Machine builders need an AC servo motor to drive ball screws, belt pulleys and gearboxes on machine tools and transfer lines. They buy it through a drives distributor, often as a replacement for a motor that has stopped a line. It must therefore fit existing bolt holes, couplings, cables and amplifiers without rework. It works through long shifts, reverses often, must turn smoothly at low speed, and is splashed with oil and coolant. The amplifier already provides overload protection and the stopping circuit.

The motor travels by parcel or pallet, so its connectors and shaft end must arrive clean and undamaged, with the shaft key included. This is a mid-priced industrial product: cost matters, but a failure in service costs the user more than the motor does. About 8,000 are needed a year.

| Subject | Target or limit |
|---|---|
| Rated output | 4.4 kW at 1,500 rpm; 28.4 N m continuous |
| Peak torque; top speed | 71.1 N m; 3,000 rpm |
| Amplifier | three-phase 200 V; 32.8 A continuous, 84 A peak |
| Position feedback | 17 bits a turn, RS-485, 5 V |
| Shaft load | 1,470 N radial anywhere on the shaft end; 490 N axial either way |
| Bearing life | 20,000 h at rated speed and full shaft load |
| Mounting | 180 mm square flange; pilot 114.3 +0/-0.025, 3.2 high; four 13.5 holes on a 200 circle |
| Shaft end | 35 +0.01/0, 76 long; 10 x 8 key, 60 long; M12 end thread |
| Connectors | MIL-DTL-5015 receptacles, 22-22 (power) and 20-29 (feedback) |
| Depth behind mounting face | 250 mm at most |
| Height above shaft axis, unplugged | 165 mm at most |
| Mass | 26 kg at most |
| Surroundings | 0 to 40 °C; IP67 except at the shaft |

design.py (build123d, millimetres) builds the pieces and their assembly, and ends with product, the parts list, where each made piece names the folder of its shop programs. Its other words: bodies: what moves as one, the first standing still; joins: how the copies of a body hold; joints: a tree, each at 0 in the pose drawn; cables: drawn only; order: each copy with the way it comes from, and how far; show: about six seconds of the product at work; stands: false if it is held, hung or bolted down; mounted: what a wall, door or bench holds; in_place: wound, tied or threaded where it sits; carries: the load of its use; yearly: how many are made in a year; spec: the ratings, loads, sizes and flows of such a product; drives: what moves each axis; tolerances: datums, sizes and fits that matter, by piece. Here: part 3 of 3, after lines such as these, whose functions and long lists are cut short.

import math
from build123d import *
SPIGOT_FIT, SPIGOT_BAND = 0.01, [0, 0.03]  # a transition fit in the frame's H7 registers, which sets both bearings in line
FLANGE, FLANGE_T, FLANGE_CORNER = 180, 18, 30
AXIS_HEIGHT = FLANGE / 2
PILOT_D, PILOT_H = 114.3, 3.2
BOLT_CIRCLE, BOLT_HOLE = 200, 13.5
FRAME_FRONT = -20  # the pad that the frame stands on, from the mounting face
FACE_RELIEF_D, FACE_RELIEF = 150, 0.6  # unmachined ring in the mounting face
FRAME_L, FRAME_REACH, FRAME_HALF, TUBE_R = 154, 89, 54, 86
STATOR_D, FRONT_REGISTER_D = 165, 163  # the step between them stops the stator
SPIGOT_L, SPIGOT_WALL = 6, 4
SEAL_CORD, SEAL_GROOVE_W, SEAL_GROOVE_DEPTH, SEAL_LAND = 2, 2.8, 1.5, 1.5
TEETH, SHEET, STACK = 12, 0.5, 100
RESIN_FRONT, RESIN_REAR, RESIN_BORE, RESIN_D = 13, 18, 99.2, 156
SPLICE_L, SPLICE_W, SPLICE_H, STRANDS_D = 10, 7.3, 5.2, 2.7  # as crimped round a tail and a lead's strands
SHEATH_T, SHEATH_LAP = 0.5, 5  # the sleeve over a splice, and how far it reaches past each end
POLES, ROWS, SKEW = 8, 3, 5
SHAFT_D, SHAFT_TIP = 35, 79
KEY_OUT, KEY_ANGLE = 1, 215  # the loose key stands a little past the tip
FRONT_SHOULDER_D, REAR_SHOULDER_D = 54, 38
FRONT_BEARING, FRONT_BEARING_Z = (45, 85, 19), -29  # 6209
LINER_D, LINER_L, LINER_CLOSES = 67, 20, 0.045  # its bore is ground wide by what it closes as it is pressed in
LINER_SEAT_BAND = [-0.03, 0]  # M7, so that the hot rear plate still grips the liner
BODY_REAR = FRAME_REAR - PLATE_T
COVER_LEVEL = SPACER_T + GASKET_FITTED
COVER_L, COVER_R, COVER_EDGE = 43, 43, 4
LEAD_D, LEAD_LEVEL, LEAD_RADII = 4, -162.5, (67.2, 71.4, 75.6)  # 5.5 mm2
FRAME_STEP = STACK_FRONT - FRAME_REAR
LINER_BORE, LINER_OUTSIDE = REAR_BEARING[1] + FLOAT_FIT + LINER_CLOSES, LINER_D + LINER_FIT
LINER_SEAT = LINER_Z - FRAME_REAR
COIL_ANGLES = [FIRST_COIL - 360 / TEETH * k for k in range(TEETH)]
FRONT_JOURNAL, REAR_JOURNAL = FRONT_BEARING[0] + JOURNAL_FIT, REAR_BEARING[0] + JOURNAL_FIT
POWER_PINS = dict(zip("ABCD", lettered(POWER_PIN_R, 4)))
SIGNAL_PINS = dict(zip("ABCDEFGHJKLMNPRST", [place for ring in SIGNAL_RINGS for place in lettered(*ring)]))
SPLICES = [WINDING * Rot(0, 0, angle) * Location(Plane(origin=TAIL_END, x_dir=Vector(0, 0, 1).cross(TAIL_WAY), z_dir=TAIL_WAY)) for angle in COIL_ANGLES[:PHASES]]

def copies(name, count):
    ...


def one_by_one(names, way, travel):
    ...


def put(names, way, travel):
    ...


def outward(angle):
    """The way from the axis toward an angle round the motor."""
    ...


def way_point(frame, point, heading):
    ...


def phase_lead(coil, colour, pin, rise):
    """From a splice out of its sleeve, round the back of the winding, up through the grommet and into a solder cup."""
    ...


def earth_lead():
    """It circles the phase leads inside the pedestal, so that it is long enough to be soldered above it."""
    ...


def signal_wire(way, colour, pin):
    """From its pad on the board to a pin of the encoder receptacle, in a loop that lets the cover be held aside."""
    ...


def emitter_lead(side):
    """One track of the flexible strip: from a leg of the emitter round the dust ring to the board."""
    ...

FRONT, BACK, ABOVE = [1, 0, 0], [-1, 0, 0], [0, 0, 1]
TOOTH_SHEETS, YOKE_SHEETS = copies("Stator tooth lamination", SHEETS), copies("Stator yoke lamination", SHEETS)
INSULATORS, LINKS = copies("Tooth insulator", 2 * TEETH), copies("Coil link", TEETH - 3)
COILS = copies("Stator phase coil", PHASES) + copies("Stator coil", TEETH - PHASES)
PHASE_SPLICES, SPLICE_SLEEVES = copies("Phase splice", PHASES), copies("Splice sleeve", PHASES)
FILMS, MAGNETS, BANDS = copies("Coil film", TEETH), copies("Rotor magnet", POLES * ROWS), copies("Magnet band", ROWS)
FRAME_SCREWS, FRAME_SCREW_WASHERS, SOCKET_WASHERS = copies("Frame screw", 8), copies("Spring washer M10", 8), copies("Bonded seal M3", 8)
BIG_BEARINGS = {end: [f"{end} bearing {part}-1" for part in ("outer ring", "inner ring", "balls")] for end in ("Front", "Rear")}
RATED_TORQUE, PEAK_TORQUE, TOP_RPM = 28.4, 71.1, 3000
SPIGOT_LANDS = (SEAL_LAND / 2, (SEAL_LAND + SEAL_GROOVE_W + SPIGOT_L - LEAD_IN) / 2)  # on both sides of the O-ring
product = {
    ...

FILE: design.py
    "joins": [
        *[[a, b, "glue"] for sheets in (TOOTH_SHEETS, YOKE_SHEETS) for a, b in zip(sheets, sheets[1:])],  # bonding varnish
        *[[tooth, yoke, "press"] for tooth, yoke in zip(TOOTH_SHEETS, YOKE_SHEETS)],
        # the frame is shrunk on over retaining compound, which keeps the grip and the heat's way when it is hot; only the fit is listed
        *[[sheet, "Frame-1", "press"] for sheet in YOKE_SHEETS],
        ["Stator key-1", "Frame-1", "glue"],
        ["Lead grommet-1", "Frame-1", "press"],
        *[["Stator encapsulation-1", name, "overmould"] for name in (*TOOTH_SHEETS, *YOKE_SHEETS, *INSULATORS, *COILS, *FILMS, *LINKS, "Star link-1")],
        *[[link, COILS[k + step], "crimp"] for k, link in enumerate(LINKS) for step in (0, 3)],  # hot crimping burns through the enamel
        *[["Star link-1", name, "crimp"] for name in COILS[-3:]],
        *[[splice, coil, "crimp"] for splice, coil in zip(PHASE_SPLICES, COILS)],  # over the stripped tail and the lead's strands together
        *[[sleeve, splice, "press"] for sleeve, splice in zip(SPLICE_SLEEVES, PHASE_SPLICES)],
        *[[sleeve, "Stator encapsulation-1", "glue"] for sleeve in SPLICE_SLEEVES],  # bedded in class F epoxy, so that no splice hangs on its tail
        ["Rear plate-1", "Bearing liner-1", "press"],
        ["Shaft-1", "Rotor core-1", "press"],
        ["Circlip-1", "Shaft-1", "snap"],
        *[[name, "Rotor core-1", "glue"] for name in MAGNETS],
        *[[BANDS[k // POLES], name, "glue"] for k, name in enumerate(MAGNETS)],
        ["Shaft-1", "Front bearing inner ring-1", "press"],
        ["Shaft-1", "Rear bearing inner ring-1", "press"],
        *[[band, name, "tie"] for band in copies("Rubber band", 2) for name in ("Shaft-1", "Key-1")],
        *[[name, "Encoder body-1", "glue"] for name in (*copies("Encoder bearing outer ring", 2), "Emitter bush-1")],
        ["Emitter-1", "Emitter bush-1", "glue"],
        *[[name, "Encoder hub-1", "glue"] for name in (*copies("Encoder bearing inner ring", 2), "Encoder code disc-1")],
        ["Power cap-1", "Power receptacle shell-1", "press"],
        ["Encoder cap-1", "Encoder receptacle shell-1", "press"],
        ["Rating label-1", "Frame-1", "glue"],
    ],
    "joints": [{"name": "shaft", "type": "hinge", "on": "stator", "moves": "rotor", "at": [0, 0, AXIS_HEIGHT], "axis": FRONT}],
    # The winding in its resin drives the magnets on their core: 0.91 N m/A with the magnets at 100 C; cold, it gives 175 V between phases at top speed.
    "drives": [{"joint": "shaft", "by": ["Stator encapsulation-1", "Rotor core-1"], "rated": RATED_TORQUE, "peak": PEAK_TORQUE, "speed": TOP_RPM * 6, "brake": False}],
    # Supply rails; both come from the amplifier in its cabinet, which also holds the dynamic brake and the stop circuit:
    #   U, V, W   200 V, three phases, 32.8 A rated and 84 A peak: power pins A, B, C, the red, white and blue leads of 5.5 mm2,
    #             splices and phase coils 2, 1, 3, then by the links through three more coils each to the star link; the shaft turns anticlockwise, seen from its tip
    #   earth     power pin D, the green lead, ring terminal on the frame; the pedestal by its bare rim, the receptacle by its screws
    #   +5 V      0.1 A: encoder pins H and G, red and black wires, encoder board; the board feeds the emitter with 20 mA by the flexible strip
    #   data      RS-485: encoder pins C and D, blue and white wires; the screen is pin J, the green wire, and reaches the frame by the spring mount
    # The phase leads are crimped to the coils' tails in the splices; the sleeves over the receptacles' solder cups are left out
    # The encoder's angle to the poles is measured at the end of the line and kept in its memory. There is no brake, fan or thermal sensor.
    "cables": [
        phase_lead(0, "white rubber", "B", ((-2, 74.5, LEAD_LEVEL + 0.5), (-0.5, 1, 0.2))),
        phase_lead(1, "red rubber", "A", ((3, 77, LEAD_LEVEL + 0.5), (-0.5, 1, 0.4))),
        phase_lead(2, "blue rubber", "C", ((7, 79.5, LEAD_LEVEL + 0.3), (-0.65, 1, 0.1))),
        earth_lead(),
        *[signal_wire(way, f"{colour} rubber", pin) for way, (colour, pin) in enumerate(zip(("red", "black", "blue", "white", "green"), "HGCDJ"))],
        emitter_lead(-1), emitter_lead(1),
    ],
    "order": [
        {"group": "yoke", "steps": [{"put": YOKE_SHEETS[:1]}, *one_by_one(YOKE_SHEETS[1:], FRONT, 2)]},
        {"group": "stator", "steps": [
            {"put": TOOTH_SHEETS[:1]}, *one_by_one(TOOTH_SHEETS[1:], FRONT, 2),
            put(INSULATORS[:TEETH], FRONT, 60), put(INSULATORS[TEETH:], BACK, 60),
            *[put(name, outward(angle), 30) for name, angle in zip(COILS, COIL_ANGLES)],
            *[put(name, outward(angle), 10) for name, angle in zip(FILMS, COIL_ANGLES)],
            put("@yoke", FRONT, STACK + RESIN_FRONT),
            put([*LINKS, "Star link-1"], BACK, 10),
            put("Stator encapsulation-1", BACK, 140),
            # leads are crimped on and sleeved while the tails stand upright; the tails are then bent over a former
            *[put(name, way_point(place, (0, 0, 0), (0, 0, 1))[2], SPLICE_L + 2 * SHEATH_LAP) for names in (PHASE_SPLICES, SPLICE_SLEEVES) for name, place in zip(names, SPLICES)]]},
        {"put": ["Frame-1"]},
        put("@stator", BACK, 160), put("Stator key-1", ABOVE, 15), put("Lead grommet-1", ABOVE, 15),
        put("Earth ring terminal-1", ABOVE, 10), put("Spring washer M4-5", ABOVE, 10), put("Earth screw-1", ABOVE, 15),
        put("Pedestal gasket-1", ABOVE, 15), put("Pedestal-1", ABOVE, 35), put("Power receptacle gasket-1", ABOVE, 10),
        put(["Power receptacle shell-1", "Power receptacle insert-1", *copies("Power receptacle pin", len(POWER_PINS))], ABOVE, 25),
        put(SOCKET_WASHERS[:4], ABOVE, 25), put(copies("Pedestal screw, thread lock", 4), ABOVE, 60),
        # the slack that the phase leads need for soldering is drawn back behind the winding, and tied
        {"put": copies("Cable tie", 2), "in_place": "tied"},
        {"group": "rotor", "steps": [
            {"put": ["Shaft-1"]}, put("Rotor core-1", BACK, 160),
            *[put(MAGNETS[POLES * row + k], outward(KEY_ANGLE + SKEW * (row - 1) + 360 / POLES * k), 10) for row in range(ROWS) for k in range(POLES)],
            {"put": BANDS, "in_place": "wound"}, put(BIG_BEARINGS["Rear"], BACK, 50)]},
        # a fixture holds the shaft against the magnets' pull until both bearings are seated
        put("@rotor", FRONT, 180),
        {"group": "flange", "steps": [{"put": ["Front flange-1"]}, put("Front O-ring-1", BACK, 15)]},
        put("@flange", FRONT, 120),
        put(BIG_BEARINGS["Front"], FRONT, 115), put("Circlip-1", FRONT, 95),
        put("Bearing retainer-1", FRONT, 95), put(copies("Retainer screw, thread lock", 4), FRONT, 20),
        put(FRAME_SCREW_WASHERS[:4], FRONT, 20), put(FRAME_SCREWS[:4], FRONT, 45),
        {"group": "rear plate", "steps": [
            {"put": ["Rear plate-1"]}, put("Bearing liner-1", FRONT, 25), put("Rear O-ring-1", FRONT, 25), put("Wave spring washer-1", FRONT, 25)]},
        put("@rear plate", BACK, 50),
        put(FRAME_SCREW_WASHERS[4:], BACK, 10), put(FRAME_SCREWS[4:], BACK, 35),
        {"group": "spacer", "steps": [{"put": ["Spacer plate-1"]}, put("Spacer O-ring-1", FRONT, 10)]},
        put("@spacer", BACK, 30), put(copies("Spacer plate screw, thread lock", 2), BACK, 15), put(copies("Mount sleeve", 2), BACK, 10),
        {"group": "encoder", "steps": [
            {"put": ["Encoder body-1"]},
            *[put([f"Encoder bearing {ring} ring-{k}" for ring in ("outer", "inner")], BACK, 20) for k in (1, 2)],
            put("Emitter bush-1", FRONT, 15), put("Emitter-1", FRONT, 15), put("Encoder mask-1", BACK, 10), put(copies("Mask screw, thread lock", 2), BACK, 10),
            put("Encoder hub-1", BACK, 20), put("Encoder code disc-1", BACK, 10), put("Dust ring-1", BACK, 12), put(copies("Board spacer", 3), BACK, 12),
            put("Encoder board-1", BACK, 10), put(copies("Board screw, thread lock", 3), BACK, 15), put("Spring mount-1", FRONT, 10), put(copies("Encoder body screw, thread lock", 2), FRONT, 10)]},
        put("@encoder", BACK, 25), put("Hub screw, thread lock-1", BACK, 20), put(copies("Mount screw, thread lock", 2), BACK, 30),
        {"group": "cover", "steps": [
            {"put": ["Encoder cover-1"]}, put("Encoder receptacle gasket-1", ABOVE, 10),
            put(["Encoder receptacle shell-1", "Encoder receptacle insert-1", *copies("Encoder receptacle pin", len(SIGNAL_PINS))], ABOVE, 25),
            put(SOCKET_WASHERS[4:], ABOVE, 25), put(copies("Receptacle screw, thread lock", 4), ABOVE, 35)]},
        put("Cover gasket-1", BACK, 40),
        # through the gasket, the receptacle's wires are soldered to the board, and bedded in epoxy, while the cover is held aside
        put("@cover", BACK, 45), put(copies("Spring washer M4", 4), BACK, 40), put(copies("Cover screw", 4), BACK, 60),
        put("Rating label-1", ABOVE, 10), put("Key-1", outward(KEY_ANGLE), 10), {"put": copies("Rubber band", 2), "in_place": "wound"},
        put(["Power cap-1", "Encoder cap-1"], ABOVE, 30),
    ],
    "show": [{"move": {"shaft": 90}, "seconds": 0.6}, {"move": {"shaft": 180}, "seconds": 0.6}, {"move": {"shaft": 1260}, "seconds": 2.4, "steady": True},
             {"move": {"shaft": 1080}, "seconds": 0.6}, {"move": {"shaft": 0}, "seconds": 2}],
    "carries": [{"on": ["Shaft-1"], "newtons": 1470}, {"on": ["Shaft-1"], "newtons": 490, "way": BACK}],

    "tolerances": {
        "Frame": {"general": "ISO 2768-mK", "datums": [[0, TUBE_R, 0], [STATOR_D / 2, 0, FRAME_STEP / 2]], "features": [
            {"at": [STATOR_D / 2, 0, FRAME_STEP / 2], "size": "H7"}, {"at": [FRONT_REGISTER_D / 2, 0, FRAME_L - SPIGOT_L], "size": "H7", "position": 0.03}]},
        "Front flange": {"datums": [[0, (FACE_RELIEF_D + FLANGE) / 4, 0], [PILOT_D / 2, 0, 1]], "features": [
            {"at": [PILOT_D / 2, 0, 1], "size": [-0.025, 0]}, {"at": [FRONT_BEARING[1] / 2, 0, FRONT_BEARING_Z + 5], "size": "H7", "position": 0.03},
            *[{"at": [(FRONT_REGISTER_D - SPIGOT_FIT) / 2, 0, FRAME_FRONT - z], "size": SPIGOT_BAND, "position": 0.04} for z in SPIGOT_LANDS]]},
        "Rear plate": {"datums": [[0, TUBE_R, 0], [(STATOR_D - SPIGOT_FIT) / 2, 0, SEAL_LAND / 2]], "features": [
            *[{"at": [(STATOR_D - SPIGOT_FIT) / 2, 0, z], "size": SPIGOT_BAND} for z in SPIGOT_LANDS],
            {"at": [LINER_D / 2, 0, LINER_SEAT + LINER_L / 2], "size": LINER_SEAT_BAND, "position": 0.03}]},
        "Bearing liner": {"features": [{"at": [LINER_OUTSIDE / 2, 0, LINER_L / 2], "size": "h6"}, {"at": [LINER_BORE / 2, 0, LINER_L / 2], "size": "H6"}]},
        "Shaft": {"datums": [[(FRONT_JOURNAL + FRONT_SHOULDER_D) / 4, 0, FRONT_BEARING_Z], [FRONT_JOURNAL / 2, 0, FRONT_BEARING_Z + 5]], "features": [
            {"at": [-SHAFT_D / 2, 0, SHAFT_TIP / 2], "size": [0, 0.01], "position": 0.02, "ra": 0.8}]},
    },
    "stands": False,
    "mounted": ["Front flange-1"],
    "spec": {  # IP67 leaves out the gap round the shaft, which the driven machine closes
        "size": [SHAFT_TIP - BODY_REAR + COVER_LEVEL + COVER_L, FLANGE, None], "grams": 23000, "volts": 200, "watts": 4400, "rpm": TOP_RPM // 2, "celsius": [0, 40], "ip": 67,
        "mates": [["Front flange-1", f"PCD {BOLT_CIRCLE}"], ["Shaft-1", "M12"]],
        "loads": [{"joint": "shaft", "newton_metres": PEAK_TORQUE}],
    },
}
